**Product:** a five-fingered metal robot hand, with its forearm, that bolts to the end of a robot arm.

**Who needs it and why**
- Robotics laboratories that study how a humanlike hand takes hold of everyday things: a full glass, a tool handle, a small part on a bench.
- They order one hand at a time and want to open, adjust and repair it themselves.

**What it must do**
- Hold 0.5 kg in a wrapped grasp.
- Wrap round a handle 40 mm across.
- Pinch between thumb and forefinger with at least 5 N.
- When an object stops some digits, the others go on closing until they touch too.
- Close fully within 2 s.
- Hold a full grip for as long as it is asked to.

**Size and mass**
- No more than 400 mm from the arm's face to the longest fingertip.
- No more than 800 g, because the arms in use are small.

**What it must fit**
- Arm face to ISO 9409-1-50-4-M6: four M6 on a 50 mm circle, a 31.5 mm pilot and a 6 mm pin.
- The hand goes on and off the arm with its covers closed.
- The arm supplies 12 V, 3 A at most, and one RS-485 pair.

**Environment**
- A dry, clean room at normal room temperature. Any attitude of the arm.

**Making it**
- 20 a year.
- The maker is a small precision machining firm. Moulds and dies don't pay at this number.
- One fitter builds each hand with ordinary hand tools.

The designer's answer:

**What the grips ask for**

A 0.5 kg object weighs 4.9 N. With friction of 0.6 on two sides, a total squeeze of about 4 N would hold it. The 5 N pinch is harder, because it acts at the end of a long digit. The forefinger's pad is about 69 mm from its knuckle axis and the thumb's about 105 mm from its root. The pinch therefore needs 345 N mm at the finger and 525 N mm at the thumb.

The other hard demand is adaptation: no digit may block the rest.

**One motor or five**

A motor in each digit's line adapts by itself, but it means five drives, five leads and five sets of limits for one fitter to adjust. It also weighs more. At the 75 g that a servo needs for 1.45 N m of steady torque, five motors that share the 3 N m of this grip come to about 155 g.

I take one 75 g serial-bus servo and share its pull mechanically.

**Sharing the pull with floating bars**

Tendons over pulleys could share the pull. But half a turn over a fixed guide at a friction of 0.1 loses 27%, and cords stretch. A bar hung from its middle and pulling at both ends loses about 2% in a greased ball joint (0.1 × 2.4 / 10.5 mm). It is also a flat piece that this shop makes easily.

- Bar H divides the pull between fingers and thumb.
- Bar G divides the fingers' share, and two equal bars, E and F, divide it again.
- When a finger stops, its bar tilts and the others go on.

A finger's 43 N would leave the thumb weak: at its 11 mm lever that gives only 4.5 N at the pad. So H has arms of 11.5 mm toward the fingers and 15.5 mm toward the thumb, and rocker I has arms of 15 and 22.5 mm. From 300 N, each finger's rod gets 300 × 15.5/27 / 4 = 43 N. The thumb's gets 300 × 11.5/27 × 15/22.5 = 85 N.

**From servo to pull rod**

The fingers need about 20 mm of stroke at bar H. A crank of 13 mm, turning from 50° before square to 50° past it, gives 2 × 13 × sin 50° = 20 mm. At 300 N it needs 3.9 N m, and the servo bears only 1.45 N m steadily, so direct drive loses.

An 18-tooth pinion and a 63-tooth wheel of module 0.8 give 3.5 to 1. At 90% efficiency the servo then supplies 1.24 N m. A higher ratio doesn't fit: the crank's 101.5° already uses 355° of the servo's 360°.

The wheel is 7075 aluminium, 5 mm wide. At full stall its teeth carry up to 610 N (4.4 N m / 7.2 mm), or about 360 MPa (610 / (5 × 0.8 × 0.42)), against the alloy's yield of about 500 MPa. Toward the ends of the stroke the crank's lever shortens, so the controller lowers the current limit there.

**A finger that bends in order**

Each finger has a lever, plate D, on its knuckle axle. Rod A pulls it. At first the finger swings as one piece. Once an object stops the first link, D turns on and rod B bends the second link; rod C ties the tip to that. D turns 130°, which the knuckle and the middle joint share in a fist.

Finger links are 2 mm thick, but 2.5 mm in the first link's shaft and in the tip's link. In the forefinger's second link a 7 N pinch gives 7 × 37 / 8.8 = 29 MPa at the bore. Beyond the knuckle, each link turns on a greased bronze sleeve slightly longer than the link is thick, so the screw can be tightened fully without clamping the link.

The fingers also spread by 30°. Springs fan them onto stops, and the object or the slanted rods A gather them. On the forefinger, rod A sits outboard of plate D, on the thumb's side, so that gripping presses the spread joint onto its stop.

Springs open the hand. A return spring gives 3.9 N as fitted, on a lever of about 3.7 mm: 14 N mm, against some 6 N mm for a finger's weight.

A closed finger forced through its whole spread stretches its spring 18.5 mm beyond its free length. In stainless wire the hooks would then bend at about 1,170 MPa, 6% above the 1,100 MPa that they bear. The return springs are therefore of music wire. It is a little stiffer, so the pull is 10.5 N (2.35 + 0.443 × 18.5) and the stress about 1,250 MPa, but its hooks bear some 1,700 MPa. In a dry room it needs only a film of oil.

**Palm and thumb**

The bones behind fore and middle finger are fixed. Those behind ring and little finger rock by 8° and 9° on spherical bearings, so the palm cups round a handle. Guides beside the balls keep them from rolling.

The thumb swings by 24° and closes by 24°, each onto a stop, where its pad faces the forefinger's. Rod A passes beside the swivel, so one pull does both.

**A spine and its coupling**

The chassis is a 4 mm plate of 7075 with two ribs, 2.5 by 8 mm. At the rear it is 35.5 mm wide. Flat, its second moment would be 189 mm⁴; the ribs raise it to about 1,500 mm⁴.

Bolting the forearm straight to the arm would put the M6 heads under the covers. Instead a flange goes on the arm first. The closed hand plugs into it, and four cone-point screws draw it home from outside.

**How the pieces are made**

- Flat links, bars, the palm's brace and its gripping plate are laser-cut, then drilled and reamed in a jig.
- Stepped links, bones and the chassis are milled. Their undersides are kept reachable from a second side or a carrier.
- Axles, sleeves, posts, hub and flange are turned.
- Ball-ended rods are wire threaded at both ends, so their length can be set by hand.
- The housing is printed in PA12 with 2 mm walls and painted. The forearm cover is one shape used twice.
- Grip pads are cut from NBR sheet.

Servo, pinion, ball ends, spherical bearings, gland and screws are bought.

**Current and cables**

At stall the servo takes 7.4 V × 4 A = 30 W, or about 2.7 A at 12 V with a 90% converter. A comparator on the board cuts it off above 1.32 A, read by a shunt in the servo's 7.4 V supply, without help from the controller.

One 6.4 mm cable enters through an M12 gland, and its cores are tied to the chassis. The servo's lead plugs into the board. No wire enters the digits, so none flexes with them.

**Building and servicing**

Hub, chassis, servo, crank and rocker come first, then the palm's bones and the bar tree. Each finger is built on the bench, pinned into its fork and joined to its bar by one screw. Thumb, springs, board and covers follow. A damaged finger comes off again after its spring, spread pin and that screw; for fore and middle finger the palm's gripping plate, which covers the screw, comes off first.

**Check against the brief**

- **0.5 kg wrapped:** to be tested. At a 10 mm lever each finger presses with about 5 N (43 × 10 / 88), so four fingers and the palm hold some 24 N at a friction of 0.6.
- **40 mm handle:** to be tested; I expect it wrapped at about 29° of crank.
- **5 N pinch:** to be tested. The forefinger gives about 6.8 N ((43 × 11.8 − 40) / 69) before friction, and the thumb can resist 8.9 N at most.
- **Digits go on closing:** missed beside a finger held straight, otherwise to be tested on each hand, by blocking one digit at a time. On bars E and F one finger's rod can run at most 21 mm (2 × 10.5) ahead of its neighbour's. A full curl takes up to 23.6 mm (2 × 13 × sin 65°), so a finger beside one held straight stops short of a fist. That needs longer arms on these bars, and the room for them is still to be worked out.
- **2 s to close:** 101.5° at 63°/s takes 1.6 s unloaded; to be tested under load.
- **Lasting grip:** within the servo's steady rating, 1.24 N m against 1.45 N m; its temperature in the closed housing is to be tested.
- **400 mm:** met, about 350 mm with the middle finger straight ahead.
- **800 g:** open until a hand with the brake below is weighed. The hand is budgeted at 600 g; gear stage, coupling and arm bolts bring it to about 690 g without it.
- **Arm face:** met, with four 6.6 mm holes for M6 on a 50 mm circle, a 31.48 mm pilot and a 6 mm pin hole. **Covers closed:** met, as the cone-point screws sit 5 mm behind the covers' rear end.
- **12 V, 3 A, RS-485:** 12 V and RS-485 are met, as the cable's four cores bring 12 V, ground and the one pair to the board. The 3 A is open: if the converter reaches its 90%, a full stall takes about 2.8 A, board included, and leaves the brake under 0.2 A, so both must be measured together.
- **Room and attitude:** met for a dry, clean room, which asks for no seals and only oil on the music wire; opening in every attitude is to be tested.
- **No moulds, one fitter, hand tools:** no process listed above needs a mould or die. Hand tools aren't shown to be enough: pins and bearing races are pressed in with 0.02 to 0.03 mm of interference, so the first build must prove that a bench vice will do, or the fits must be eased and glued.

The trade-offs are these:

- Without supply the hand lets go, so the arm must stop first. Even then a tool or a full glass can fall on someone. Keeping hold without supply is therefore missed: before any hand goes to a laboratory it needs a brake, proven to keep hold of 0.5 kg with the supply cut or the comparator tripped, and a release outside the covers to free a trapped hand. Still to be worked out are the brake's torque and its place in the gear stage, within about 110 g and 0.2 A, and how the release reaches it through the housing.
- The pinch reaches full force only after the free fingers have stopped.
- No sensor tells where each finger is.
- The rod ends behind ring and little finger are the weakest pieces, yielding at an estimated 24 to 28 N on the fingertip. The grip puts only about 5 N there, but the arm can push harder; what knocks they must bear is still to be asked of the laboratories.
- Closed on nothing, the little fingertip can touch its own rod or the ring finger. This stays open: before release its plate D needs an earlier stop, or its tip a longer lever for rod C.

The model that follows doesn't yet have the brake, the release, the longer arms on bars E and F or the little finger's change.

design.py (build123d, millimetres) builds the pieces and their assembly, and ends with product, the parts list, where each made piece names the folder of its shop programs. Part 1 of 3:

FILE: design.py
"""A five-fingered linkage hand on its forearm: one servo closes all digits through a tree of floating bars, springs open them."""
import functools
import math
from collections import defaultdict, namedtuple
from contextlib import contextmanager

from build123d import *


# The wrist frame: origin in the wrist opening, x to the fingers, y to the thumb, z out of the back of the hand.
# A link's own frame: x along the digit, y to its back, z along the pivots toward plate D.
LIE = Pos(0, 0, 69.9) * Rot(26, 0, 0)

# Digits. lengths: the three phalanges; lift: raised at the knuckle; curl: bent at PIP; side: -1 is the mirror image; tip_arm: lever of rod C at DIP
Finger = namedtuple("Finger", "name lengths knuckle yaw pitch roll lift curl side tip_arm", defaults=[5])
INDEX = Finger("Index", (32, 20, 25.5), (65.5, 13.5, 0), -5.5, 0, -5, 13, 0, -1)
MIDDLE = Finger("Middle", (42, 25, 29.5), (66.5, -9, 0), -14.5, 0, -4, 0, 0, 1)
RING = Finger("Ring", (40, 25, 29.5), (49, -35.5, -3), -11.5, 3, 5, 0, 0, 1)
LITTLE = Finger("Little", (32, 15, 28), (49.5, -53, -11), -19, 4, 5, 0, 15, 1, 6)  # its DIP turns 75 degrees instead of 90, where the tip would meet plate D
FINGERS = (INDEX, MIDDLE, RING, LITTLE)
MP_RANGE, PIP_RANGE, SPREAD = 120, 90, 30  # the springs fan the fingers onto their stops; the object or the slanted rods A gather them from there
D_RANGE = 130  # the turn of plate D, which MP and PIP share: a fist, with 90 degrees at each

THUMB_LENGTHS = (58, 26, 30.5)
THUMB_BASE = (5.5, 8, -29)  # under the carpal plate
PALM_YAW, THUMB_TILT = -10, 6.5  # the palm's axis, and the thumb's swivel axis from it
THUMB_ROLL, THUMB_OPEN, THUMB_TIP_BACK = 59, 34, 26  # flexion plane below the palm; metacarpal from the swivel axis; tip bent back
THUMB_SWING, THUMB_CMC_RANGE, THUMB_MP_RANGE, THUMB_SPREAD = 24, 24, 50, 16  # on the stops of swing and CMC the thumb's pad faces that of the index, and the middle finger passes beside it
THUMB_A, THUMB_A_ANGLE = 11, -95  # pin of rod A on the thumb's plate D; the rod passes 4 to 5 mm beside the swivel, so it swings the thumb in, holds it on its stop and pushes it back
THUMB_B_NEAR, THUMB_B_FAR = (-1, 13), (-7, 11.2)  # pins of rod B, from CMC and from MP
THUMB_C_NEAR, THUMB_C_ANGLE = (3.6, 5.5), -75  # pins of rod C, on the knuckle and about IP
THUMB_HOLES, THUMB_HOLE_X, THUMB_HOLE_PITCH = 6, 21, 4.5
THUMB_SPRING_EYE = (-9.5, 7.7)  # from MP: a slim spring along the metacarpal's back, behind rod B, keeps MP straight until swing and CMC are stopped
THUMB_CHEEK, THUMB_WEB_R = 3, 3  # the metacarpal's cheek on its axle; the blend between the hub of plate D and its arm for rod A
THUMB_PAD, THUMB_PAD_T = ((7, -6), (18.5, -7), (18.5, 0), (7, 1.5)), 5

# Threads and pivots. Every link turns on a bronze sleeve or axle; pivots, ball joints and gear teeth are greased as they are fitted
M1_6, M2, M2_5, M3, M4, M5, M6 = 1.6, 2, 2.5, 3, 4, 5, 6
PITCH = {M1_6: 0.35, M2: 0.4, M2_5: 0.45, M3: 0.5, M4: 0.7, M5: 0.8, 12: 1.5}
CLEAR = {M1_6: 1.8, M2: 2.2, M2_5: 2.7, M3: 3.2, M4: 4.3, M6: 6.6}
LINK, TAPPED, GAP, END_PLAY, FACE_PLAY, RUN = 2, 2.5, 0.5, 0.2, 0.1, 0.04  # running link, tapped link, sleeve flange; play along a sleeve, at a milled face, off each shaft
SLEEVE, WASHER = GAP + LINK + END_PLAY, {M2: 0.3, M3: 0.5}
BORE, MAIN_BORE, DOWEL, PRESS, TIGHT = 3, 4.5, 2, 0.02, 0.03  # reamed H7; interference or slip at 2 mm; interference on larger parts
EYE, MAIN_EYE, LOBE, HUB = 2.6, 3.8, 2.4, 2.8  # radii round a bore, a main bore, a tapped hole and a finger joint
LEAD, SLEEVE_LEAD, SLEEVE_PLAY = 0.3, (0.1, 0.3), 0.05  # lead-in chamfer; the thin sleeves' lead, deep and long; a sleeve's bore over its screw
Sleeve = namedtuple("Sleeve", "bore screw flange_d flange length")
PIVOT_SLEEVE, TIP_SLEEVE, MAIN_SLEEVE = Sleeve(BORE, M2, 4.5, GAP, LINK), Sleeve(BORE, M2, 4.5, GAP, TAPPED), Sleeve(MAIN_BORE, M3, 6.5, GAP, 4)

# Knuckle: a drum for flexion, with a tongue that spreads in the metacarpal's fork
DRUM_R, DRUM_W, DRUM_BACK, TRACK_R = 5, 5, 3.6, 3.3
CHEEK = DRUM_W / 2 + FACE_PLAY  # inner faces of phalanx and plate D
OUTER = CHEEK + LINK
AXLE_SEAT, AXLE_HEAD, AXLE_HEAD_D, D_HUB = 0.8, 0.6, 6.5, 3  # the axle is bolted into a seat in the phalanx, and turns in the drum and in the hub of plate D
AXLE_L = AXLE_SEAT + 2 * CHEEK + D_HUB + FACE_PLAY
AXLE_KEY, AXLE_KEY_L = 2.5, 3  # a hexagon key in its head holds the axle while the bolt is turned
THUMB_MP_SLEEVE, THUMB_IP_SLEEVE = MAIN_SLEEVE._replace(length=DRUM_W), PIVOT_SLEEVE._replace(length=DRUM_W)
LUG_ANGLE, LUG_HALF, D_LUG_HALF, LUG_R = 20, 17, 11, (3.8, 6)  # stop lugs of the phalanx and of plate D, which run side by side in the drum's track
D_LUG_ANGLE = LUG_ANGLE - LUG_HALF - MP_RANGE + D_RANGE + D_LUG_HALF
SPREAD_X, TAIL, FORK = -7, 2.5, (-2.5, 0, 2.5, 5)  # spread pin behind the flexion axis; tongue behind the pin; heights of the fork's four faces
SPREAD_PIN, COILED_PIN_L, SPREAD_PLAY = 2.5, 8, 0.06  # a coiled spring pin, ISO 8750, which gives instead of the thin cheeks; the tongue runs on it
FORK_BACK, BAR_W, BAR_LOW = -12, 4.6, 0.5
FORK_PLATE_X, FORK_PLATE_SCREWS, FORK_PLATE_T = (-17, -10), ((-15, 2.75), (-11.7, 2.75)), 1
BALL_SEAT, BLIND = -0.3, 4.3  # bosses under the metacarpals, and the depth of their M2 holes

# Finger linkage
D_PIN, INDEX_D_PIN = (12, -5), (10, -7)  # rods A and B share this pin of plate D; the raised index has it lower, so that its rod A has the same lever
B_PIN, INDEX_B_PIN = (3.8, -3), (3.3, -4.3)  # the other pin of rod B, from PIP
C_ARM, C_NEAR_ANGLE, C_FAR_ANGLE = 5, 30, -62  # pins of rod C about PIP and DIP: each stays some 40 degrees or more off the rod's line, on the little finger 27 or more
STOP_PIN_X, STOP_PIN_L = 5, 6  # a dowel in the distal phalanx meets the nose of the link before it when the tip is straight
BRIDGE_X, SHAFT_Y = (15.5, 17.5), (-2.5, 3.5)
JOGGLE_X, ELBOW_Y, WING_DROP, WING_SCREW = 22, -1, (0.5, 2), (12.7, 11.5)
WING = ((0, LINK), (0, D_HUB), (4.5, D_HUB), (4.5, 12.2), (13, 14.7), (15.2, 12.7), (15.2, 10), (7.5, 5.2), (7.5, LINK))  # on the index's plate D; its rear corner is cut back for the spring
TIP_L, TIP_W, TIP_H, TANG, TANG_H, TIP_PIN_X, TIP_PAD, PAD, GLUE_GAP = 17.5, 14, 9, 8.5, 5, 4.5, 3, 1.5, 0.15
GUARD_T, GUARD_DROP, GUARD_X, GUARD_FLANGE = 1, 9, (0, 8), ((0, 3), (-3, 4), (1, 6.5), (9.5, 7), (10.5, 4.5), (8, 3))
BLOCK_X, BLOCK_L, BLOCK_SEAT = 22, 18, 3.6  # pale side block: its screw, its length, its thickness under the screw

# Springs and chains
SPRING_D, SPRING_WIRE, SPRING_FITTED = 5, 0.6, 32.5
Spring = namedtuple("Spring", "d wire coils free tension")  # tension: the newtons that are wound in
RETURN_SPRING, THUMB_SPRING = Spring(SPRING_D, SPRING_WIRE, 35, 29, 2.35), Spring(3.5, 0.45, 48, 27.2, 1.5)
ROCKER_SPRING = Spring(SPRING_D, SPRING_WIRE, 29, 25.4, 2.5)  # it swings the thumb back against its weight, yet lets it reach its stops before the index comes
SPRING_ARM, SPRING_ANGLE = 6.5, 145  # post on plate D
POST, LONG_POST, POST_NECK = 3.5, 5, 1.6  # height of the groove; its diameter
TALL_POST = 7.5  # the slanted springs of ring and little finger stand this far off plate D, to pass their knuckles in a fist
POST_D, POST_COLLAR, POST_STEM, POST_GROOVE, POST_HEAD, POST_HEAD_D, POST_SHANK = 3, 1.2, 2.2, 1.6, 1, 4, DOWEL  # pressed in with retaining compound
HOOK_OFF = (POST_NECK + SPRING_WIRE) / 2  # the hook's wire from the post's axis
TAB_Y, TAB_Z, TAB_T, TAB_HOLE = 7.5, 3.6, 1.2, 1.6  # spring tab of the fixed metacarpals
CHAIN_L, BEAD, BEADS, BEAD_PITCH = 23, 2.4, 6, 3
CHAIN_LEDGE = 3  # the little finger's chain hangs lower, so that its metacarpal cups ahead of the ring finger's
CHAIN_POSTS = {"Ring": (-16.5, TALL_POST, 0), "Little": (-32.2, POST, CHAIN_LEDGE)}  # y, height, and how far its foot is sunk
SPRING_POSTS = {POST: "Spring post", LONG_POST: "Long spring post", TALL_POST: "Tall spring post"}

# Ball ends in model-makers' sizes, below those of ISO 12240: ball, bore, width over the collars, collar, eye, eye's thickness
Ball = namedtuple("Ball", "d bore width collar eye thick")
SMALL, LARGE = Ball(4.8, M2, 5, 2.6, 6.2, 1.8), Ball(5.8, M3, 5, 3.9, 9, 3)
END_L, END_THREAD, ROD_SHORT = 8.5, 4.6, 9.5  # ball end: centre to mouth, thread depth; a rod is about this much shorter than its link
RACE_D, BEARING_ROD_W = 7, 4.5
ROD_END_EYE, NECK_L, SHANK_D, SHANK_L, CROSS_PIN, CROSS_PIN_X = 9.6, 8, 4.5, 16, 2, 13  # the rod ends of the moving metacarpals: a cross pin clocks and keeps each shank

# Palm
PALM_TOP, PALM_T, LAND, FOOT_PAD = 8, 3, 1.5, 1
PALM_LOW = PALM_TOP - PALM_T
FOOT_X, FOOT_SCREWS, STEP_X, STEP_R = (-59, -46), (-56, -51), -33, 2.5  # along a fixed metacarpal, from its knuckle
INDEX_SWELL = ((-24, 2.3), (-17, 4.2), (-10.5, 4.2), (-10.5, 2.3))
LAND_SCREWS, PALM_SCREWS = ((-3.5, 20.5), (2.5, 20.5)), ((-3, 14), (-5.3, -16), (3.5, -4.3))
PALM_DOWELS, SPARE_HOLE, LAND_HOLE = ((-5.5, 9), (-5.5, 5)), (1, 0.5), (-3.7, 26.5)
RING_BALL, RING_CHEEK, RING_SHANK_DIP = (-39.5, 17.5, 4.8), (11, 15), 10  # in the ring knuckle's frame
RING_FLANK, RING_FLANK_SCREW = ((FORK_BACK, BAR_W / 2), (-22, 9)), (3.5, 2.75)  # the slanted side behind the fork; a small screw along it and up
LITTLE_BALL, LITTLE_SHANK_YAW = (-2.5, -23, 2.5), -15.5  # in the wrist frame; the shank from the finger's line
RING_CUP, LITTLE_CUP, HEEL_H = 8, 9, 3.4  # the cupping ends where the ring's heel meets the carpal plate and the little's rod end the chassis
GUIDE_PLAY, GUIDE_W, BALL_ROOM = 0.05, 1.5, 5.2  # a guide beside each ball bears on the rod end's eye, so the bone cups and sways but cannot roll
GUIDE_H = (LARGE.width - LARGE.thick) / 2 - GUIDE_PLAY
PLATE_SCREW_X = 5.8  # along the little finger's rod end
CROSS_LINKS = {"Ring": ((MIDDLE, (-28, 0, BALL_SEAT)), (RING, (-18.5, 4.3, BALL_SEAT))), "Little": ((RING, (-28, 8.7, BALL_SEAT)), (LITTLE, (-22, 2.5, BALL_SEAT)))}  # seats of their balls
BRACE_X, BRACE_Z, PALM_POST_L, SHEET = {INDEX: (-31, -24), MIDDLE: (-33.7, -22, -17.5)}, 0.75, 20, 2
BRACE_POST = (35.8, 3.9)  # the palm's two posts stand between the rods A, and behind the fingertips of a fist
PALM_PLATE_Z = BRACE_Z - LINK - PALM_POST_L

# Bar tree. Bar H gives the fingers 57% of the pull, and rocker I steps the rest down: the thumb's rod gets twice a finger's
CHASSIS_T, BAR_T, BAR_R, TREE_Z = 4, 3, 3, -14.5  # the last is the underside of crank wheel, bar H and rocker
Bar = namedtuple("Bar", "at yaw pitch roll arms lead")  # arms: to the little finger's side and the thumb's; the end pins lead the middle one, which steadies the bar
BAR_H = Bar((-46, -3.5, TREE_Z), 2, 0, 0, (-11.5, 15.5), 0)
BAR_G = Bar((-3, -18, -12), -7, -3, 9, (-12, 12), 2)  # these three hang on balls, in the line of pull
BAR_E = Bar((16, -36, -13.5), -14, -3, 28, (-10.5, 10.5), 2)
BAR_F = Bar((27, -4, -7.5), 3, -5, 2, BAR_E.arms, BAR_E.lead)
ROCKER_AT, ROCKER_ANGLE, ROCKER_IN, ROCKER_OUT = (-27.5, 1.5), 66, 15, 22.5
ROCKER_PIN, ROCKER_SPRING_YAW = (9.5, 7), -5
ROCKER_HUB, SINK_D, SINK = 9.5, 6, 2.5  # the pivot screw's head is sunk in the hub

# Serial-bus servo in the standard 40 x 20 case, with a 25-tooth spline
SERVO_L, SERVO_W, SERVO_EARS, SERVO_EAR_T, SERVO_UP, SERVO_DOWN, SERVO_MID = 40.4, 20, 54.5, 2.5, 10, 26.7, -10.1
SERVO_HOLES, SERVO_COLLAR, SERVO_LEAD_Z, SPLINE_D, SPLINE_H = (49.5, 10), 1.6, -20.5, 5.9, 3.4
SPLINE_TOP = SERVO_UP + SERVO_COLLAR + 0.4 + SPLINE_H
SERVO_STALL, SERVO_RATED, SERVO_SPEED = 4.4, 1.45, 220  # N m, of which it bears a third steadily; degrees a second

# A pinion on the servo turns the crank wheel, 350 degrees to 100, so a full grip stays within the servo's steady torque
MODULE, PINION_TEETH, WHEEL_TEETH, PRESSURE_ANGLE, BACKLASH = 0.8, 18, 63, 20, 0.08
RATIO, MESH_EFFICIENCY = WHEEL_TEETH / PINION_TEETH, 0.9
PINION_W, WHEEL_W, WHEEL_HUB_D, WHEEL_HUB = 6, 5, 9, 4.5
WHEEL_HOLE, WHEEL_HOLE_R, WHEEL_HOLES = 12, 14.5, 5  # lightening holes, evenly spaced with the crank pin
SERVO_AT, MESH_ANGLE, CRANK_R, CRANK_ANGLE, CRANK_RANGE = (-75, 11.5), 12.5, 13, -40, (-1.5, 100)  # at the first limit the little finger too is straight
CRANK_JOURNAL = Sleeve(6, M4, 11.5, -CHASSIS_T - TREE_Z - WHEEL_W, WHEEL_W + WHEEL_HUB)

# Wrist coupling: the flange is bolted to the arm first; the closed hand plugs into it, and four cone-point screws draw its shoulder home from outside
FLANGE_D, FLANGE_T, FLANGE_PCD, FLANGE_PILOT, PILOT_L, FLANGE_PIN = 63, 5, 50, 31.5, 4, 6  # ISO 9409-1-50-4-M6
FLANGE_HOLE = 9  # lightening holes between the bolts
SOCKET_D, SOCKET_L, SPIGOT_D, SPIGOT_BORE, BEVEL, PILOT_PLAY = 38, 10, 26, (19, 16), 0.5, 0.02
CONE_SCREW_L, CONE_TIP, CONE_SEAT, CONE_PILOT, CONE_DRAW = 8, 1.2, 4.6, 2, 0.3  # the screws stand this much nearer the arm than their seats
HUB_X, HUB_D, HUB_COLLAR, HUB_L, LEDGE_T = -162, 40, 8, 18, 8
HUB_ROWS, HUB_SCREW_Y, HUB_DOWEL, HUB_DOWEL_L = (4.5, 14), 10, 3, 8  # two rows of screws carry the chassis' moment into the ledge
CLOCK_HOLE = 3.1  # the spigot alone centres the hand; its dowel only finds the angle for the cone screws

# Chassis and board
RIB_W, RIB_H, RIB_Y = 2.5, 8, 16  # two ribs make the chassis a channel from the hub to the palm
RIBS = (((HUB_X + 2, -RIB_Y), (-9.5, -RIB_Y)), ((HUB_X + 2, RIB_Y), (-134, RIB_Y), (-103, 28.25), (-16, 28.25)))
CHASSIS_WINDOWS, CHASSIS_POCKET, POCKET_FLOOR, POCKET_R = ((-97, -59, -12, -2.5), (-54, -15, -12, -2.5), (-34, -17, 8, 24)), (-141, -115, -14, 14), 1.5, 4
SEAT_T, SEAT_SCREWS, YOKE_L = 8, (9.5, 17), 12.5
SWIVEL_SLEEVE, ROCKER_POST = MAIN_SLEEVE._replace(length=SEAT_T), MAIN_SLEEVE._replace(flange=-CHASSIS_T - TREE_Z - ROCKER_HUB, length=ROCKER_HUB - SINK)
SLEEVES = {"Pivot sleeve": PIVOT_SLEEVE, "Tip sleeve": TIP_SLEEVE, "Main sleeve": MAIN_SLEEVE, "Thumb MP sleeve": THUMB_MP_SLEEVE, "Thumb IP sleeve": THUMB_IP_SLEEVE,
           "Swivel sleeve": SWIVEL_SLEEVE, "Rocker post": ROCKER_POST, "Crank journal": CRANK_JOURNAL}
COVER_POST_L, PILLAR_TAP, TOMMY, LOWER_POSTS = 26, 8, 1.6, ((-42, -25), (-66, 25))
Pillar = namedtuple("Pillar", "d length screw stud")
COVER_POST, PALM_POST = Pillar(5, COVER_POST_L, M3, 4.5), Pillar(4.5, PALM_POST_L, M2, 4.5)
BOARD_AT, BOARD_SIZE, BOARD_HOLES, BOARD_T, BOARD_LIFT = (-121, 0), (54, 50), (46, 42), 1.6, 10
SUPPLY_VOLTS, SUPPLY_AMPS, SERVO_VOLTS, SERVO_AMPS = 12, 3, 7.4, 4  # the servo at stall
TIE_AT, STANDOFF_STUD = (-80, -23), 6
GLAND_AT, GLAND_YAW, GLAND_DIP, GLAND_WALL, GLAND_H, GLAND_THREAD, GLAND_NUT, CABLE_D = (-63, -43.5, -30.5), -130, 18, 2, 21, 7, 18, 6.4

# Ways of the black cable beside the forearm, of its cores inside, and of the servo's lead
CABLE_END, CABLE_WAY = (-168, -68, -38), ((-128, -73, -39), (-103, -72.5, -40))
CORE_WAY = ((-55, -31, -21), (-62, -29, -10), (-98, -35, -6), (-113, -39, 6))
LEAD_WAY = ((-96, 13, 20), (-102, 22, 19), (-104, 32, 16), (-110, 38, 15))

# Housing: rows of x, half width, half height
HEAD_ROWS = ((-95, 49.5, 37), (-68, 50, 37), (-42, 48.5, 36), (-16, 45, 32), (10, 36, 23))
ARM_ROWS = ((-170, 39, 35.5), (-145, 44, 36), (-120, 47.5, 36.5), (-95, 49.5, 37))  # behind x = -120
FULLNESS, WALL, SEAM_X, PARTING_Z = 2.3, 2, -95, -7
FLAT_Z, FLAT_X, FLAT_W, FRONT_SLOPE, CHIN_SLOPE, EDGE_R, HUMP_BLEND = 39, (-63, -25), 79, 31, 44, 4, 2.5
OPENING_W, OPENING_Z, OPENING_UP, OPENING_DOWN = 64, 1, 16, 38
FLAT_SCREWS, FLAT_SPARES = ((-57, -25), (-33, 3)), ((-57, 3), (-33, -25))
RECESS_Y, RECESS_Z, RECESS_W, RECESS_L, SEAM_WALL = 15.5, 29.5, 11, 40, 3


# Shapes and features that many pieces share

def polar(radius, angle, centre=(0, 0)):
    return centre[0] + radius * math.cos(math.radians(angle)), centre[1] + radius * math.sin(math.radians(angle))


def heading(a, b):
    return math.degrees(math.atan2(b[1] - a[1], b[0] - a[0]))


def spot(frame, *point):
    """A point of a frame, in the frame that holds it."""
    return (frame * Pos(*point)).position


def aim(frame, *direction):
    return (spot(frame, *direction) - frame.position).normalized()


def plan(point):
    return point.X, point.Y


def belt(*circles):
    """The outline that a belt takes round circles (centre, radius), given anticlockwise."""
    pairs = list(zip(circles, circles[1:] + circles[:1]))
    normals = [heading(a, b) - math.degrees(math.acos((r - s) / math.dist(a, b))) for (a, r), (b, s) in pairs]
    with BuildSketch() as outline:
        with BuildLine():
            for ((a, r), (b, s)), normal, onward in zip(pairs, normals, normals[1:] + normals[:1]):
                Line(polar(r, normal, a), polar(s, normal, b))
                CenterArc(b, s, normal, (onward - normal) % 360)
        make_face()
    return outline.sketch


def shape(*corners, radius=0):
    """A polygon, with all its corners rounded if a radius is given."""
    area = sum(a[0] * b[1] - b[0] * a[1] for a, b in zip(corners, corners[1:] + corners[:1]))
    with BuildSketch() as outline:
        Polygon(*(corners if area > 0 else corners[::-1]), align=None)
        if radius:
            fillet(outline.vertices(), radius)
    return outline.sketch


def oblong(x0, x1, y0, y1, radius=0):
    return shape((x0, y0), (x1, y0), (x1, y1), (x0, y1), radius=radius)


def disc(radius, *centres):
    with BuildSketch() as outline:
        with Locations(*(centres or [(0, 0)])):
            Circle(radius)
    return outline.sketch


def hexagon(across):
    with BuildSketch() as outline:
        RegularPolygon(across / 2, 6, major_radius=False)
    return outline.sketch


def sector(inner, outer, start, end, radius):
    """Part of a ring between two angles, with rounded corners."""
    with BuildSketch() as outline:
        with BuildLine():
            for r in (inner, outer):
                CenterArc((0, 0), r, start, end - start)
            for angle in (start, end):
                Line(polar(inner, angle), polar(outer, angle))
        make_face()
        fillet(outline.vertices(), radius)
    return outline.sketch


def toothed(teeth, backlash=0.0):
    """The outline of an involute spur gear, with a tooth on x."""
    pitch, pressure = MODULE * teeth / 2, math.radians(PRESSURE_ANGLE)
    base, root, tip = pitch * math.cos(pressure), pitch - 1.25 * MODULE, pitch + MODULE
    unwound = lambda r: math.sqrt((r / base) ** 2 - 1) - math.acos(base / r)
    half = lambda r: math.degrees((math.pi * MODULE / 2 - backlash) / (2 * pitch) + unwound(pitch) - unwound(r))
    radii = [max(base, root) + (tip - max(base, root)) * k / 4 for k in range(5)]
    with BuildSketch() as outline:
        with BuildLine():
            for middle in (360 * k / teeth for k in range(teeth)):
                for side in (-1, 1):
                    flank = Spline(*[polar(r, middle + side * half(r)) for r in radii])
                    if root < base:
                        Line(polar(root, middle + side * half(base)), flank @ 0)
                CenterArc((0, 0), tip, middle - half(tip), 2 * half(tip))
                CenterArc((0, 0), root, middle + half(radii[0]), 360 / teeth - 2 * half(radii[0]))
        make_face()
    return outline.sketch


def slab(sketch, low, high, mode=Mode.ADD, on=Plane.XY):
    """Extrudes a sketch between two heights over a plane, into the piece being built."""
    extrude(on.offset(low) * sketch, amount=high - low, dir=on.z_dir, mode=mode)


def holes(d, *centres, low=-60, high=60, on=Plane.XY):
    slab(disc(d / 2, *centres), low, high, Mode.SUBTRACT, on)


def bores(d, *centres, mouth, way=1, on=Plane.XY, **ends):
    """Reamed holes, with a lead-in on the face at z = mouth, which looks up or down."""
    holes(d, *centres, on=on, **ends)
    with Locations(*[on.location * Pos(*centre, mouth) * Rot(X=90 + 90 * way) for centre in centres or [(0, 0)]]):
        Cone(d / 2 + LEAD, d / 2, LEAD, align=(Align.CENTER, Align.CENTER, Align.MIN), mode=Mode.SUBTRACT)


def turned(*profile):
    """Revolves a profile of (radius, z) about z, into the piece being built."""
    revolve(Plane.XZ * shape(*profile), Axis.Z)


# Frames of the palm, in the wrist frame

def knuckle_frame(f):
    return Pos(*f.knuckle) * Rot(Z=f.yaw) * Rot(Y=f.pitch) * Rot(X=f.roll)


def towards(origin, target, up):
    """A frame at origin whose x points at target, its z as near to up as can be."""
    x = (target - origin).normalized()
    return Location(Plane(origin, x_dir=x, z_dir=Vector(up) - x * x.dot(Vector(up))))


def level(origin, direction):
    return Pos(origin) * Rot(Z=heading((0, 0), plan(direction)))


def bar_frame(bar):
    return Pos(*bar.at) * Rot(Z=bar.yaw) * Rot(Y=bar.pitch) * Rot(X=bar.roll)


def bar_pin(bar, end):
    """A frame under the bar's end (-1, 1) or middle (0), with z out of it."""
    return bar_frame(bar) * (Pos(bar.lead, bar.arms[end > 0]) if end else Pos()) * FLIP


UPRIGHT, FLIP = Rot(X=90), Rot(X=180)  # a link's frame in its knuckle's; upside down
SWIVEL = Pos(*THUMB_BASE) * Rot(Z=PALM_YAW + THUMB_TILT)
SEAT = SWIVEL * Pos(-YOKE_L - GAP - SEAT_T, 0, 0) * Location(Plane.YZ)
RING_EYE = knuckle_frame(RING) * Pos(*RING_BALL) * Rot(Z=180) * UPRIGHT * Rot(Z=-RING_SHANK_DIP)  # x along the shank, z along the bolt
RING_SCREW = Pos(*RING_FLANK[0]) * Rot(Z=heading(*RING_FLANK)) * UPRIGHT * Pos(*RING_FLANK_SCREW)  # in the ring knuckle's frame
LITTLE_EYE = level(LITTLE_BALL, aim(knuckle_frame(LITTLE), *polar(1, LITTLE_SHANK_YAW)))
ROCKER = Pos(*ROCKER_AT, TREE_Z) * Rot(Z=ROCKER_ANGLE)
CRANK_AT = polar(-MODULE * (PINION_TEETH + WHEEL_TEETH) / 2, MESH_ANGLE, SERVO_AT)
CRANK = Pos(*CRANK_AT, TREE_Z) * Rot(Z=CRANK_ANGLE)
SERVO = Pos(*SERVO_AT, SERVO_EAR_T) * Rot(Y=180)
PINION = SERVO * Rot(Z=180 / PINION_TEETH - MESH_ANGLE + RATIO * (CRANK_ANGLE - MESH_ANGLE))
WRIST = Pos(HUB_X - HUB_COLLAR, 0, 0) * Location(Plane.YZ)  # on the shoulder of the coupling, z toward the hand
GLAND = Pos(*GLAND_AT) * Rot(Z=GLAND_YAW) * Rot(Y=90 + GLAND_DIP)
TREE_RODS = {"J": (CRANK * Pos(CRANK_R, 0) * FLIP, bar_pin(BAR_H, 0)), "HI": (ROCKER * Pos(ROCKER_IN, 0) * FLIP, bar_pin(BAR_H, 1))}
HG_BALLS = [pin * Pos(0, 0, LARGE.width / 2) for pin in (bar_pin(BAR_H, -1), bar_pin(BAR_G, 0))]
ROCKER_ANCHOR = polar(SPRING_FITTED - 2 * HOOK_OFF, ROCKER_SPRING_YAW, plan(spot(ROCKER, *ROCKER_PIN)))
SERVO_SCREWS = [plan(spot(SERVO, SERVO_MID + i * SERVO_HOLES[0] / 2, j * SERVO_HOLES[1] / 2, 0)) for i in (-1, 1) for j in (-1, 1)]
BOARD_SCREWS = [(i * BOARD_HOLES[0] / 2, j * BOARD_HOLES[1] / 2) for i in (-1, 1) for j in (-1, 1)]
BOARD_POSTS = [(BOARD_AT[0] + x, BOARD_AT[1] + y) for x, y in BOARD_SCREWS]
SEAT_BOLTS = [plan(spot(SEAT, x, 0, SEAT_T / 2)) for x in SEAT_SCREWS]
HUB_BOLTS, HUB_DOWELS = [[(HUB_X + x, y) for x in HUB_ROWS for y in across] for across in ((-HUB_SCREW_Y, HUB_SCREW_Y), (0,))]
FLANGE_BOLTS, CLOCK_PIN = [polar(FLANGE_PCD / 2, angle) for angle in range(45, 360, 90)], polar((SOCKET_D + SPIGOT_D) / 4, 45)
CONE_SCREWS = [Rot(Z=angle) * Pos(0, 0, -SOCKET_L / 2) * Rot(Y=90) for angle in range(0, 360, 90)]  # z outward from the coupling's axis
BRACE_SCREWS = [plan(spot(knuckle_frame(f), x, 0, 0)) for f in (INDEX, MIDDLE) for x in BRACE_X[f]]
PALM_POSTS = [BRACE_SCREWS.pop(2), BRACE_POST]


def swung(pivot, pin, rod, far):
    """The angle through which a lever turns its pin, to lie a rod's length from the point far."""
    arm, span = math.dist(pivot, pin), math.dist(pivot, far)
    spread = math.degrees(math.acos((arm ** 2 + span ** 2 - rod ** 2) / (2 * arm * span)))
    return min(((heading(pivot, far) + way * spread - heading(pivot, pin) + 180) % 360 - 180 for way in (-1, 1)), key=abs)


def d_pin(f):
    return INDEX_D_PIN if f is INDEX else D_PIN


def b_pin(f):
    return INDEX_B_PIN if f is INDEX else B_PIN


def b_end(f, curl=0):
    """The far pin of rod B, from the knuckle."""
    return plan(spot(Pos(f.lengths[0], 0) * Rot(Z=-curl), *b_pin(f)))


def d_turn(f):
    """The angle by which plate D leads the proximal phalanx, as the finger lies."""
    return round(-swung((0, 0), d_pin(f), math.dist(d_pin(f), b_end(f)), b_end(f, f.curl)), 6)


def c_anchor(f):
    return polar(C_ARM, C_NEAR_ANGLE, (f.lengths[0], 0))


def tip_pin(f):
    return polar(f.tip_arm, C_FAR_ANGLE)


def rod_c_length(f):
    return math.dist(c_anchor(f), polar(f.tip_arm, C_FAR_ANGLE, (f.lengths[0] + f.lengths[1], 0)))


def finger_frames(f):
    """Where each link of a finger lies, in the wrist frame."""
    knuckle = knuckle_frame(f) * UPRIGHT
    base, pip = knuckle * Rot(Z=f.lift), (f.lengths[0], 0)
    middle = Pos(*pip) * Rot(Z=-f.curl)
    b_open, b_far, plate = b_end(f), b_end(f, f.curl), Rot(Z=-d_turn(f))
    b_near = plan(spot(plate, *d_pin(f)))
    c_near, dip = c_anchor(f), middle * Pos(f.lengths[1], 0)
    distal = dip * Rot(Z=swung(plan(dip.position), plan(spot(dip, *tip_pin(f))), rod_c_length(f), c_near))
    rod_b = Pos(*b_near) * Rot(Z=heading(b_near, b_far) - heading(d_pin(f), b_open)) * Pos(*d_pin(f)).inverse()
    rod_c = Pos(*c_near) * Rot(Z=heading(c_near, plan(spot(distal, *tip_pin(f)))))
    return {"knuckle": knuckle, "proximal": base, "middle": base * middle, "distal": base * distal, "plate D": base * plate, "rod B": base * rod_b, "rod C": base * rod_c}


def spring_pin(f):
    return polar(SPRING_ARM, SPRING_ANGLE - (INDEX.lift if f is INDEX else 0))


def post_height(f):
    return LONG_POST if f in (INDEX, MIDDLE) else TALL_POST


def spring_groove(f):
    return spot(finger_frames(f)["plate D"], *spring_pin(f), f.side * (OUTER + post_height(f)))


def behind(point, y, z, distance):
    """The point at y and z that lies a distance from the given one, toward the wrist."""
    return Vector(point.X - math.sqrt(distance ** 2 - (point.Y - y) ** 2 - (point.Z - z) ** 2), y, z)


def tab_hook(f):
    """Where the spring's wire passes the tab of a fixed metacarpal, in its knuckle's frame."""
    return behind(spot(knuckle_frame(f).inverse(), spring_groove(f)), -f.side * TAB_Y, TAB_Z, SPRING_FITTED - HOOK_OFF)


def chain_anchor(f):
    y, height, sunk = CHAIN_POSTS[f.name]
    return behind(spring_groove(f), y, PALM_TOP + height - sunk, CHAIN_L + SPRING_FITTED - HOOK_OFF)


# Fingers

def stop_lug(angle, face):
    slab(sector(*LUG_R, angle - LUG_HALF, angle + LUG_HALF, 0.6), -face, -0.6)


def stop_track(top, travel):
    slab(sector(TRACK_R, 7, top - travel - LUG_HALF, top + LUG_HALF, 1.05), -DRUM_W, DRUM_W, Mode.SUBTRACT)


def stop_nose(joint, angle, low, thick=LINK):
    slab(Pos(*joint) * Rot(Z=angle) * oblong(-1, STOP_PIN_X + 1.2, DOWEL / 2, HUB + 0.2, 0.6), low, low + thick)


def axle_seat():
    holes(MAIN_BORE, low=-CHEEK - AXLE_SEAT)
    holes(CLEAR[M3])


def drum_and_tongue(spread, side=1):
    """The square half of the tongue's tail rests on the fork's root; the bevelled half meets it at the end of the spread."""
    slab(disc(DRUM_R), -DRUM_W / 2, DRUM_W / 2)
    slab(oblong(-8, -DRUM_BACK, -8, 8), -DRUM_W, DRUM_W, Mode.SUBTRACT)
    half = side * DRUM_W / 2
    corner = (TAIL - DRUM_W / 2 * math.sin(math.radians(spread))) / math.cos(math.radians(spread))
    tongue = shape((-3, -half), (-3, half), (SPREAD_X - TAIL, half), (SPREAD_X - TAIL, 0), polar(-TAIL, side * spread, (SPREAD_X, 0)), (SPREAD_X - corner, -half))
    slab(tongue, -FORK[2] + FACE_PLAY, -FORK[1] - FACE_PLAY, on=Plane.XZ)
    holes(SPREAD_PIN + SPREAD_PLAY, (SPREAD_X, 0), on=Plane.XZ)


def make_knuckle(side=1):
    with BuildPart() as knuckle:
        drum_and_tongue(SPREAD, side)
        stop_track(LUG_ANGLE, MP_RANGE)
        bores(MAIN_BORE, mouth=side * DRUM_W / 2, way=side)
    return knuckle.part


def make_proximal_phalanx(f):
    length, (low, high) = f.lengths[0], SHAFT_Y
    mid, half, anchor = (low + high) / 2, (high - low) / 2, c_anchor(f)
    reach, slant = OUTER + GAP + LINK, math.radians(heading(b_pin(f), (0, 0)) - PIP_RANGE)
    flank = lambda y: (length + (y * math.cos(slant) - HUB) / math.sin(slant), y)  # of the middle phalanx's lever, with PIP bent
    with BuildPart() as phalanx:
        slab(belt(((0, 0), 4.5), ((9, mid), half)), -OUTER, reach)
        slab(belt(((9, mid), half), ((length, mid), half)), -OUTER, reach)
        slab(belt(((length, mid), LOBE), (anchor, LOBE)), -OUTER, reach)
        dog_leg = shape((-6, -OUTER), (13.5, -OUTER), (BRIDGE_X[1], -TAPPED), (length + 7, -TAPPED), (length + 7, 0), (BRIDGE_X[1], 0),
                        (BRIDGE_X[1], reach), (BRIDGE_X[0], reach), (BRIDGE_X[0], -1.3), (13, -CHEEK), (-6, -CHEEK))
        slab(dog_leg, -10, 10, Mode.INTERSECT, Plane.XZ)  # rod B rests under the bridge when the finger is straight
        slab(shape((flank(0.3)[0], high), flank(0.3), flank(-1.8), (length - 7.5, -1.8), (length - 7.5, high)), 0, GAP + LINK)  # PIP flexion stop
        stop_lug(LUG_ANGLE - f.lift, CHEEK)
        axle_seat()
        holes(M2, (length, 0), anchor, *([(BLOCK_X, mid)] if f in (MIDDLE, RING) else []))
        if f.side < 0:
            mirror(about=Plane.XY, mode=Mode.REPLACE)
    return phalanx.part


def make_middle_phalanx(f):
    far, lever = (f.lengths[1], 0), b_pin(f)
    with BuildPart() as phalanx:
        for end in (far, lever):
            slab(belt(((0, 0), HUB), (end, HUB)), 0, LINK)
        stop_nose(far, 0, 0)
        bores(BORE, mouth=0 if f.side > 0 else LINK, way=-f.side)
        holes(M2, far, lever)
    return phalanx.part


def make_distal_phalanx(f):
    root, lever = f.lengths[2] - TIP_L, tip_pin(f)
    with BuildPart() as phalanx:
        slab(belt(((0, 0), HUB), (lever, LOBE)), 0, TAPPED)
        slab(oblong(0, root + TANG, -TANG_H / 2, TANG_H / 2, 0.8), 0, TAPPED)
        bores(BORE, mouth=TAPPED if f.side > 0 else 0, way=f.side)
        holes(M2, lever)
        holes(DOWEL - PRESS, (STOP_PIN_X, 0), (root + TIP_PIN_X, 0))
    return phalanx.part


def make_plate_d(f=MIDDLE):
    elbow, lug = (d_pin(f)[0], ELBOW_Y), D_LUG_ANGLE - f.lift
    with BuildPart() as plate:
        slab(belt((spring_pin(f), LOBE), ((0, 0), 4), (elbow, HUB)), 0, LINK)
        slab(belt((elbow, HUB), (d_pin(f), HUB)), 0, LINK)
        slab(disc(AXLE_HEAD_D / 2), 0, D_HUB)
        slab(sector(*LUG_R, lug - D_LUG_HALF, lug + D_LUG_HALF, 0.6), -LINK, 0)
        if f is INDEX:  # a wing on the thumb's side, over the ball of rod A
            slab(shape(*WING), *WING_DROP, on=Plane.XZ)
            holes(M2, WING_SCREW, on=Plane.XZ)
        bores(MAIN_BORE, mouth=D_HUB)
        holes(M2, d_pin(f))
        holes(DOWEL - PRESS, spring_pin(f))
        if f.side < 0:
            mirror(about=Plane.XY.offset(LINK / 2), mode=Mode.REPLACE)
    return plate.part


def make_rod_b(f):
    far, near_z, far_z = b_end(f), OUTER + GAP, 2 * GAP + LINK
    step, shank = near_z - far_z, [((x, SHAFT_Y[0] - 1.8), 1.8) for x in (BRIDGE_X[0] - 0.5, far[0] - 1.5)]
    with BuildPart() as rod:
        for ends in (((d_pin(f), EYE), shank[0]), shank, (shank[1], (far, EYE))):
            slab(belt(*ends), far_z, near_z + LINK)
        joggle = shape((0, near_z), (JOGGLE_X, near_z), (JOGGLE_X + step, far_z), (60, far_z), (60, far_z + LINK), (JOGGLE_X + step + 1, far_z + LINK), (JOGGLE_X + 1, near_z + LINK), (0, near_z + LINK))
        slab(joggle, -15, 15, Mode.INTERSECT, Plane.XZ)
        bores(BORE, d_pin(f), mouth=near_z, way=-1)
        bores(BORE, far, mouth=far_z, way=-1)
        if f.side < 0:
            mirror(about=Plane.XY, mode=Mode.REPLACE)
    return rod.part


def two_eyes(length, eye, shank, blend):
    with BuildSketch() as outline:
        add([disc(eye, (0, 0), (length, 0)), shank])
        fillet([v for v in outline.vertices() if abs(v.Y) > 0.5], blend)
    return outline.sketch


def make_flat_rod(length, side):
    """A rod C. Its shank leans aside at the far end, where it passes the head of the joint's screw."""
    with BuildPart() as rod:
        slab(two_eyes(length, EYE, shape((0, -1.8), (length, -2.2), (length, 0.8), (0, 1.8)), 2), 0, LINK)
        bores(BORE, (0, 0), (length, 0), mouth=LINK if side > 0 else 0, way=side)
    return rod.part


def make_rod_c(f):
    return make_flat_rod(rod_c_length(f), f.side)


def make_fingertip():
    half, top, slot = TIP_W / 2, TIP_H / 2, (TAPPED + END_PLAY) / 2
    with BuildPart() as tip:
        slab(shape((0, -5.5), (2.5, -5.5), (4, -half), (TIP_L - 2, -half), (TIP_L, -4.5), (TIP_L, 4.5), (TIP_L - 2, half), (4, half), (2.5, 5.5), (0, 5.5), radius=1.2), -top, top)
        slab(shape((-half - 1, -top), (half + 1, -top), (half + 1, top - 4.5), (half - 2.5, top - 1), (2.5 - half, top - 1), (-half - 1, top - 4.5)), 0, TIP_L, Mode.INTERSECT, Plane.YZ)
        slab(shape((2.5 - half, top - 1), (half - 2.5, top - 1), (half - 3.5, top), (3.5 - half, top)), 0, 2, on=Plane.YZ)  # collar
        slab(oblong(TIP_L - 7, TIP_L - 0.5, -2, 2, 0.5), 0, top)  # seat of a nail
        slab(belt(((-3, 0), slot), ((TANG + 0.3, 0), slot)), -top, TANG_H / 2 + GLUE_GAP, Mode.SUBTRACT)  # the tang is pinned and glued in this slot
        holes(DOWEL + PRESS, (TIP_PIN_X, 0), on=Plane.XZ)
    return tip.part


def make_grip_pad():
    with BuildPart() as pad:
        slab(oblong(3.5, TIP_L - 0.5, 0.5 - TIP_W / 2, TIP_W / 2 - 0.5, 2.5), 0, TIP_PAD)
    return pad.part


def make_index_cap():
    half, top, end = TIP_W / 2 + GLUE_GAP, TIP_H / 2, TIP_L + GLUE_GAP
    with BuildPart() as room:
        slab(shape((0, -half), (end - 2, -half), (end, -4.6), (end, 4.6), (end - 2, half), (0, half)), 0, top)
        slab(shape((-half, 0), (half, 0), (half, top - 3.4), (half - 2.5, top - 0.9), (2.5 - half, top - 0.9), (-half, top - 3.4)), 0, end, Mode.INTERSECT, Plane.YZ)
        slab(oblong(TIP_L - 7.2, TIP_L - 0.3, -2.2, 2.2), 0, top)
    with BuildPart() as cap:
        with BuildSketch(Plane.XY.offset(1)) as outline:
            Polygon((2.2, -half - 0.8), (16.5, -half - 1.6), (TIP_L + 2.2, -4.5), (TIP_L + 2.2, 4.5), (16.5, half + 1.6), (2.2, half + 0.8), align=None)
            fillet([v for v in outline.vertices() if v.X > 10], 6)
        extrude(amount=top + 0.5)
        fillet([e for e in cap.edges().group_by(Axis.Z)[-1] if e.center().X > 3], 4.5)
        add(room.part, mode=Mode.SUBTRACT)
    return cap.part


def make_side_block():
    low, high = SHAFT_Y
    with BuildPart() as block:
        slab(oblong(-2.5, BLOCK_L - 2.5, low - 2, high, 0.8), -5, 0)
        slab(oblong(-2.5, BLOCK_L - 2.5, low - 2, low - 0.05, 0.8), 0, TAPPED)  # a lip under the phalanx keeps it from turning
        slab(oblong(-4, 2.5, low - 3, high + 1), -6, -BLOCK_SEAT, Mode.SUBTRACT)
        slab(shape((high - 2, -5), (high, -3), (high, -5)), -2.5, BLOCK_L, Mode.SUBTRACT, Plane.YZ)
        holes(CLEAR[M2], (0, (low + high) / 2))
    return block.part


def make_knuckle_guard():
    """A bent plate under the knuckle bolt, which turns with the phalanx and keeps what is held off the pivots."""
    x0, x1 = GUARD_X
    with BuildPart() as guard:
        slab(disc(3.5), 0, GUARD_T)
        slab(shape((-3, 0), (x0, -4), (x0, -GUARD_DROP), (x1, -GUARD_DROP), (x1, 2 - GUARD_DROP), (3, 0)), 0, GUARD_T)
        revolve(Plane.XZ.offset(GUARD_DROP) * oblong(x0, x1, 0, GUARD_T), Axis((0, -GUARD_DROP, 2 * GUARD_T), (-1, 0, 0)), 90)
        slab(shape((x0, 2 * GUARD_T), *GUARD_FLANGE, (x1, 2 * GUARD_T)), GUARD_DROP + GUARD_T, GUARD_DROP + 2 * GUARD_T, on=Plane.XZ)
        holes(CLEAR[M3])
        mirror(about=Plane.XY, mode=Mode.REPLACE)
    return guard.part


# Turned pivots

def make_sleeve(size):
    inner, outer, top = (size.screw + SLEEVE_PLAY) / 2, (size.bore - RUN) / 2, size.flange + size.length + END_PLAY
    with BuildPart() as sleeve:
        turned((inner, 0), (size.flange_d / 2, 0), (size.flange_d / 2, size.flange), (outer, size.flange), (outer, top - SLEEVE_LEAD[1]), (outer - SLEEVE_LEAD[0], top), (inner, top))
    return sleeve.part


def make_knuckle_axle():
    r, head = (MAIN_BORE - RUN) / 2, AXLE_HEAD_D / 2
    with BuildPart() as axle:
        turned((0, -AXLE_HEAD), (head - LEAD, -AXLE_HEAD), (head, LEAD - AXLE_HEAD), (head, 0), (r, 0), (r, AXLE_L - SLEEVE_LEAD[1]), (r - SLEEVE_LEAD[0], AXLE_L), (0, AXLE_L))
        slab(hexagon(AXLE_KEY), -AXLE_HEAD, AXLE_KEY_L - AXLE_HEAD, Mode.SUBTRACT)
        holes(M3, low=AXLE_KEY_L - AXLE_HEAD)
    return axle.part


def relief(d):
    """Diameter and width of the groove behind a thread."""
    return d - 1.25 * PITCH[d], 1.1


def stud(d, length):
    """The profile of a threaded end below z = 0."""
    root, width = relief(d)
    return (0, -length), (root / 2, -length), (d / 2, (d - root) / 2 - length), (d / 2, -width), (root / 2, -width), (root / 2, 0)


def make_spring_post(groove):
    r, stem, neck, low, high = POST_D / 2, POST_STEM / 2, POST_NECK / 2, groove - POST_GROOVE / 2, groove + POST_GROOVE / 2
    with BuildPart() as post:
        turned((0, -LINK), (POST_SHANK / 2 - SLEEVE_LEAD[0], -LINK), (POST_SHANK / 2, SLEEVE_LEAD[1] - LINK), (POST_SHANK / 2, 0),
               (r, 0), (r, POST_COLLAR), (stem, POST_COLLAR), (stem, low), (neck, low), (neck, high), (POST_HEAD_D / 2, high), (POST_HEAD_D / 2, high + POST_HEAD), (0, high + POST_HEAD))
    return post.part


def make_threaded_rod(length):
    with BuildPart() as rod:
        slab(disc(M2 / 2), 0, length, on=Plane.YZ)
    return rod.part


# Thumb

THUMB_HOLE_ROW = [(THUMB_HOLE_X + k * THUMB_HOLE_PITCH, (FORK[0] + FORK[3]) / 2) for k in range(THUMB_HOLES)]
THUMB_HOOK = Vector(THUMB_LENGTHS[0] + THUMB_SPRING_EYE[0] - 0.3, THUMB_SPRING_EYE[1], (LINK - DRUM_W) / 2 - GAP - TAPPED)  # in the metacarpal's frame: the spring's wire in its eye, and the groove of its post
THUMB_POST = behind(THUMB_HOOK, FORK[3] + POST, 0, SPRING_FITTED - (POST_NECK + THUMB_SPRING.wire) / 2)


def make_thumb_seat():
    top, tab = -CHASSIS_T - THUMB_BASE[2], DRUM_W / 2
    with BuildPart() as seat:
        slab(shape((6, top + 3), (6, 17.5), (14.5, 17.5), (14.5, 10), (-1, 3), (5, -3.5), (21, 8.5), (21, top + 3), radius=2), 0, SEAT_T)  # it bends round rod A
        slab(oblong(0, 25, top, top + 4), 0, SEAT_T, Mode.SUBTRACT)
        slab(disc(MAIN_EYE), 0, SEAT_T)
        for angle, way in ((THUMB_ROLL, 1), (THUMB_ROLL + THUMB_SWING, -1)):  # two shoulders stop the yoke's tab
            slab(Rot(Z=-angle) * oblong(0, 7.5, way * tab, way * (tab + 2.5), 0.5), 0, SEAT_T)
        bores(MAIN_BORE, mouth=SEAT_T)
        holes(M3, *[(x, SEAT_T / 2) for x in SEAT_SCREWS], low=-top, high=9 - top, on=Plane.XZ)
    return seat.part


def make_thumb_yoke():
    with BuildPart() as yoke:
        slab(disc(DRUM_R), -DRUM_W / 2, DRUM_W / 2)
        slab(shape((0, -3.5), (-YOKE_L, -3.5), (-YOKE_L, 4.8), (-YOKE_L - 4, 4.8), (-YOKE_L - 4, 6.8), (-YOKE_L, 6.8), (2.2 - YOKE_L, 5), (0, 3)), -DRUM_W / 2, DRUM_W / 2)
        stop_track(THUMB_OPEN, THUMB_CMC_RANGE)
        bores(MAIN_BORE, mouth=DRUM_W / 2)
        holes(M3, low=-YOKE_L, high=0, on=Plane.YZ)
    return yoke.part

def make_thumb_metacarpal():
    length, half, back = THUMB_LENGTHS[0], BAR_W / 2, CHEEK + THUMB_CHEEK
    pin, mid = length + SPREAD_X, (FORK[0] + FORK[3]) / 2
    with BuildPart() as bone:
        slab(belt(((0, 0), 4.5), ((14, mid), FORK[3] - mid)), -back, half)
        slab(oblong(14, length, FORK[0], FORK[3]), -back, half)
        dog_leg = shape((-6, -back), (15, -back), (15 + back - half, -half), (pin + 1, -half), (pin + half, -1), (pin + half, 1), (pin + 1, half), (14, half), (14, -CHEEK), (-6, -CHEEK))
        slab(dog_leg, -10, 10, Mode.INTERSECT, Plane.XZ)
        slab(oblong(pin - TAIL, length, FORK[1], FORK[2]), -DRUM_W, DRUM_W, Mode.SUBTRACT)
        stop_lug(0, CHEEK)
        axle_seat()
        holes(CLEAR[M2], *THUMB_HOLE_ROW)
        holes(DOWEL - PRESS, (THUMB_POST.X, 0), on=Plane.XZ)
        bores(SPREAD_PIN, (pin, 0), mouth=-FORK[3], way=-1, on=Plane.XZ)
    return bone.part


def make_thumb_knuckle():
    with BuildPart() as knuckle:
        drum_and_tongue(THUMB_SPREAD, -1)
        slab(belt(((0, 0), 3), (THUMB_C_NEAR, LOBE)), -DRUM_W / 2, DRUM_W / 2)
        stop_track(0, THUMB_MP_RANGE)
        bores(MAIN_BORE, mouth=-DRUM_W / 2, way=-1)
        holes(M2, THUMB_C_NEAR)
    return knuckle.part


def make_thumb_proximal_phalanx():
    face, far = DRUM_W / 2 + GAP, (THUMB_LENGTHS[1], 0)
    back = face + TAPPED
    with BuildPart() as phalanx:
        slab(belt(((0, 0), 4.5), ((19, -2.5), 3), (far, 3)), -back, -face)
        slab(belt(((0, 0), 4.5), (THUMB_B_FAR, HUB)), -back, -face)
        slab(belt(((0, 0), 4.5), (THUMB_B_FAR, HUB), (THUMB_SPRING_EYE, 2.1)), -back, LINK - back)  # the eye is thinner, for the spring's hook
        slab(disc(HUB, THUMB_B_FAR), -face, OUTER)  # pillar for the ball of rod B
        stop_lug(0, face)
        stop_nose(far, THUMB_TIP_BACK, -back, TAPPED)
        holes(M3, (0, 0), THUMB_B_FAR)
        holes(M2, far)
        holes(TAB_HOLE, THUMB_SPRING_EYE)
    return phalanx.part


def make_thumb_pad():
    with BuildPart() as pad:
        slab(shape(*THUMB_PAD, radius=1.5), 0, THUMB_PAD_T)
    return pad.part


def make_thumb_distal_phalanx():
    root, lever = THUMB_LENGTHS[2] - TIP_L, polar(C_ARM, THUMB_C_ANGLE - THUMB_TIP_BACK)
    with BuildPart() as phalanx:
        slab(belt(((0, 0), 3), (lever, LOBE), ((7, 0), TANG_H / 2)), -DRUM_W / 2, DRUM_W / 2)
        slab(oblong(0, root + TANG, -TANG_H / 2, TANG_H / 2, 0.8), -TAPPED / 2, TAPPED / 2)
        bores(BORE, mouth=-DRUM_W / 2, way=-1)
        holes(M2, lever)
        holes(DOWEL - PRESS, (STOP_PIN_X, 0), (root + TIP_PIN_X, 0))
    return phalanx.part


def make_thumb_plate_d():
    pull = polar(THUMB_A, THUMB_A_ANGLE)
    with BuildPart() as plate:
        with BuildSketch():
            add(belt(((0, 0), 4), ((6, -2), HUB), (THUMB_B_NEAR, 3.2)))
            add(belt(((6, -2), HUB), (pull, LOBE)))
            offset(amount=THUMB_WEB_R)
            offset(amount=-THUMB_WEB_R)
        extrude(amount=LINK)
        slab(disc(AXLE_HEAD_D / 2), 0, D_HUB)
        bores(MAIN_BORE, mouth=D_HUB)
        holes(M2, pull)
        holes(CLEAR[M3], THUMB_B_NEAR)
    return plate.part


THUMB_B_END = (THUMB_LENGTHS[0] + THUMB_B_FAR[0], THUMB_B_FAR[1])
THUMB_B_LENGTH = math.dist(THUMB_B_NEAR, THUMB_B_END)
THUMB_B_HOLES = [(THUMB_B_LENGTH - 10 - k * THUMB_HOLE_PITCH, 0) for k in range(THUMB_HOLES - 1)]
THUMB_C_END = polar(C_ARM, THUMB_C_ANGLE, (THUMB_LENGTHS[1], 0))


def bearing_rod(length):
    half = LARGE.thick / 2
    slab(two_eyes(length, LARGE.eye / 2 + 0.25, oblong(0, length, -BEARING_ROD_W / 2, BEARING_ROD_W / 2), 6), -half, half)
    bores(RACE_D - TIGHT, (0, 0), (length, 0), mouth=half)


def make_thumb_rod_b():
    with BuildPart() as rod:
        bearing_rod(THUMB_B_LENGTH)
        holes(M1_6, THUMB_B_HOLES[2], on=Plane.XZ)
        holes(1.4, *THUMB_B_HOLES, on=Plane.XZ)
    return rod.part


def make_thumb_rod_c():
    return make_flat_rod(math.dist(THUMB_C_NEAR, THUMB_C_END), side=-1)


# Palm

def knuckle_fork():
    slab(oblong(FORK_BACK, SPREAD_X, -BAR_W / 2, BAR_W / 2), FORK[0], FORK[3])
    slab(disc(BAR_W / 2, (SPREAD_X, 0)), FORK[0], FORK[3])
    slab(oblong(SPREAD_X - TAIL, 0, -BAR_W, BAR_W), FORK[1], FORK[2], Mode.SUBTRACT)
    bores(SPREAD_PIN, (SPREAD_X, 0), mouth=FORK[3])


def step_blend(x, radius, y0, y1):
    """The hollow blend at the foot of a step on a metacarpal's back."""
    with BuildSketch() as blend:
        add(oblong(x, x + radius, FORK[3], FORK[3] + radius))
        add(disc(radius, (x + radius, FORK[3] + radius)), mode=Mode.SUBTRACT)
    slab(blend.sketch, -y1, -y0, on=Plane.XZ)


def make_fork_plate():
    with BuildPart() as plate:
        slab(oblong(*FORK_PLATE_X, BRACE_Z + END_PLAY, FORK[3], 0.5), 0, FORK_PLATE_T)
        holes(CLEAR[M1_6], *FORK_PLATE_SCREWS)
    return plate.part


def cross_link_seats(f):
    for x, y, z in [seat for link in CROSS_LINKS.values() for finger, seat in link if finger is f]:
        slab(disc(2, (x, y)), z, BAR_LOW + 1)
        holes(M2, (x, y), high=z + BLIND)


def make_fixed_metacarpal(f):
    half, out, hook = BAR_W / 2, -f.side, tab_hook(f)
    eye = hook.X - (TAB_HOLE - SPRING_WIRE) / 2 + 0.1
    palm = Plane(Rot(X=-f.roll))
    with BuildPart() as bone:
        slab(oblong(FOOT_X[0], FOOT_X[1], -half, half), BAR_LOW, PALM_TOP)
        split(bisect_by=palm.offset(PALM_LOW), keep=Keep.BOTTOM)  # the foot lies under the carpal plate
        slab(oblong(FOOT_X[1], FORK_BACK, -half, half), BAR_LOW, FORK[3])
        slab(oblong(FOOT_X[1], STEP_X, -half, half), PALM_LOW, PALM_TOP)
        slab(oblong(STEP_X - 3, STEP_X, 0, out * 4.2), BAR_LOW, PALM_TOP)
        step_blend(STEP_X, STEP_R, -half, half)
        slab(oblong(eye - 2 if f is INDEX else FOOT_X[1] + 1, eye + 1.8, 0, out * (TAB_Y + 2), 1), TAB_Z - TAB_T / 2, TAB_Z + TAB_T / 2)
        if f is INDEX:
            slab(shape(*INDEX_SWELL), BAR_LOW, FORK[3])
        knuckle_fork()
        holes(M1_6, *FORK_PLATE_SCREWS, on=Plane.XZ)
        holes(TAB_HOLE, (eye, hook.Y))
        slab(oblong(BRACE_X[f][0] - 4, FORK_BACK, -BAR_W, BAR_W), -1, BRACE_Z, Mode.SUBTRACT, palm)  # seat of the palm brace
        holes(M2, *[(x, 0) for x in FOOT_SCREWS], on=palm)
        for x in BRACE_X[f]:
            holes(M2, (x, 0), high=PALM_LOW if x < STEP_X else BALL_SEAT + BLIND, on=palm)
        cross_link_seats(f)
    return bone.part


def make_rod_end():
    """Along z from the middle of its eye: a turned ball and shank, with two flats and a seat for a spherical bearing."""
    r, half = (SHANK_D - PRESS) / 2, LARGE.thick / 2
    with BuildPart() as end:
        Sphere(ROD_END_EYE / 2, rotation=(0, 0, 90))
        turned((0, 0), (r, 0), (r, SHANK_L - LEAD), (r - LEAD, SHANK_L), (0, SHANK_L))
        for side in (-1, 1):
            slab(oblong(-ROD_END_EYE, ROD_END_EYE, side * half, side * ROD_END_EYE), -ROD_END_EYE, NECK_L, Mode.SUBTRACT)
        bores(RACE_D - TIGHT, mouth=-half, way=-1, on=Plane.XZ)
        holes(CROSS_PIN, (0, CROSS_PIN_X), on=Plane.YZ)
    return end.part


def shank_socket(eye):
    holes(SHANK_D, low=3, high=SHANK_L + 0.8, on=Plane(eye * Rot(Y=90)))
    holes(CROSS_PIN, (CROSS_PIN_X, 0), low=-COILED_PIN_L, high=COILED_PIN_L, on=Plane(eye * UPRIGHT))


def make_ring_metacarpal():
    half, (x, _, z), (inner, outer) = BAR_W / 2, RING_BALL, RING_CHEEK
    frame, heel, low, high = knuckle_frame(RING), x - 9, z - LARGE.eye / 2, z + LARGE.eye / 2
    sole = -spot(frame, x - 5, inner, 0).Z / aim(frame, 0, 0, 1).Z  # the heel stands on the chassis when the palm is flat
    with BuildPart() as bone:
        slab(shape((FORK_BACK, -half), *RING_FLANK, (x + 5, outer), (x - 3.5, outer), (x - 5, outer - 1.8), (heel, outer - 1.8), (heel, inner), (x, inner), (-27, 5), (-24, 5)), low, high)
        slab(oblong(x - GUIDE_W / 2, x + GUIDE_W / 2, outer, outer + GUIDE_H), low, high)
        side = shape((FORK_BACK, BAR_LOW), (FORK_BACK, FORK[3]), (-23, FORK[3]), (-25, high), (x - 1, high), (x - 3.5, 4.5), (x - 3.5, sole + HEEL_H), (heel, sole + HEEL_H), (heel, sole),
                     (x - 2.5, sole), (x - 2.5, low), (x + 4, low), (x + 4, BAR_LOW))
        slab(side, -20, 20, Mode.INTERSECT, Plane.XZ)
        knuckle_fork()
        holes(M3, (x, z), on=Plane.XZ)
        holes(BALL_ROOM, (x, z), high=-outer, on=Plane.XZ)
        holes(M1_6, low=-BAR_W - 1, high=1, on=Plane(RING_SCREW))
        cross_link_seats(RING)
    return bone.part


LITTLE_SOCKET = knuckle_frame(LITTLE).inverse() * LITTLE_EYE
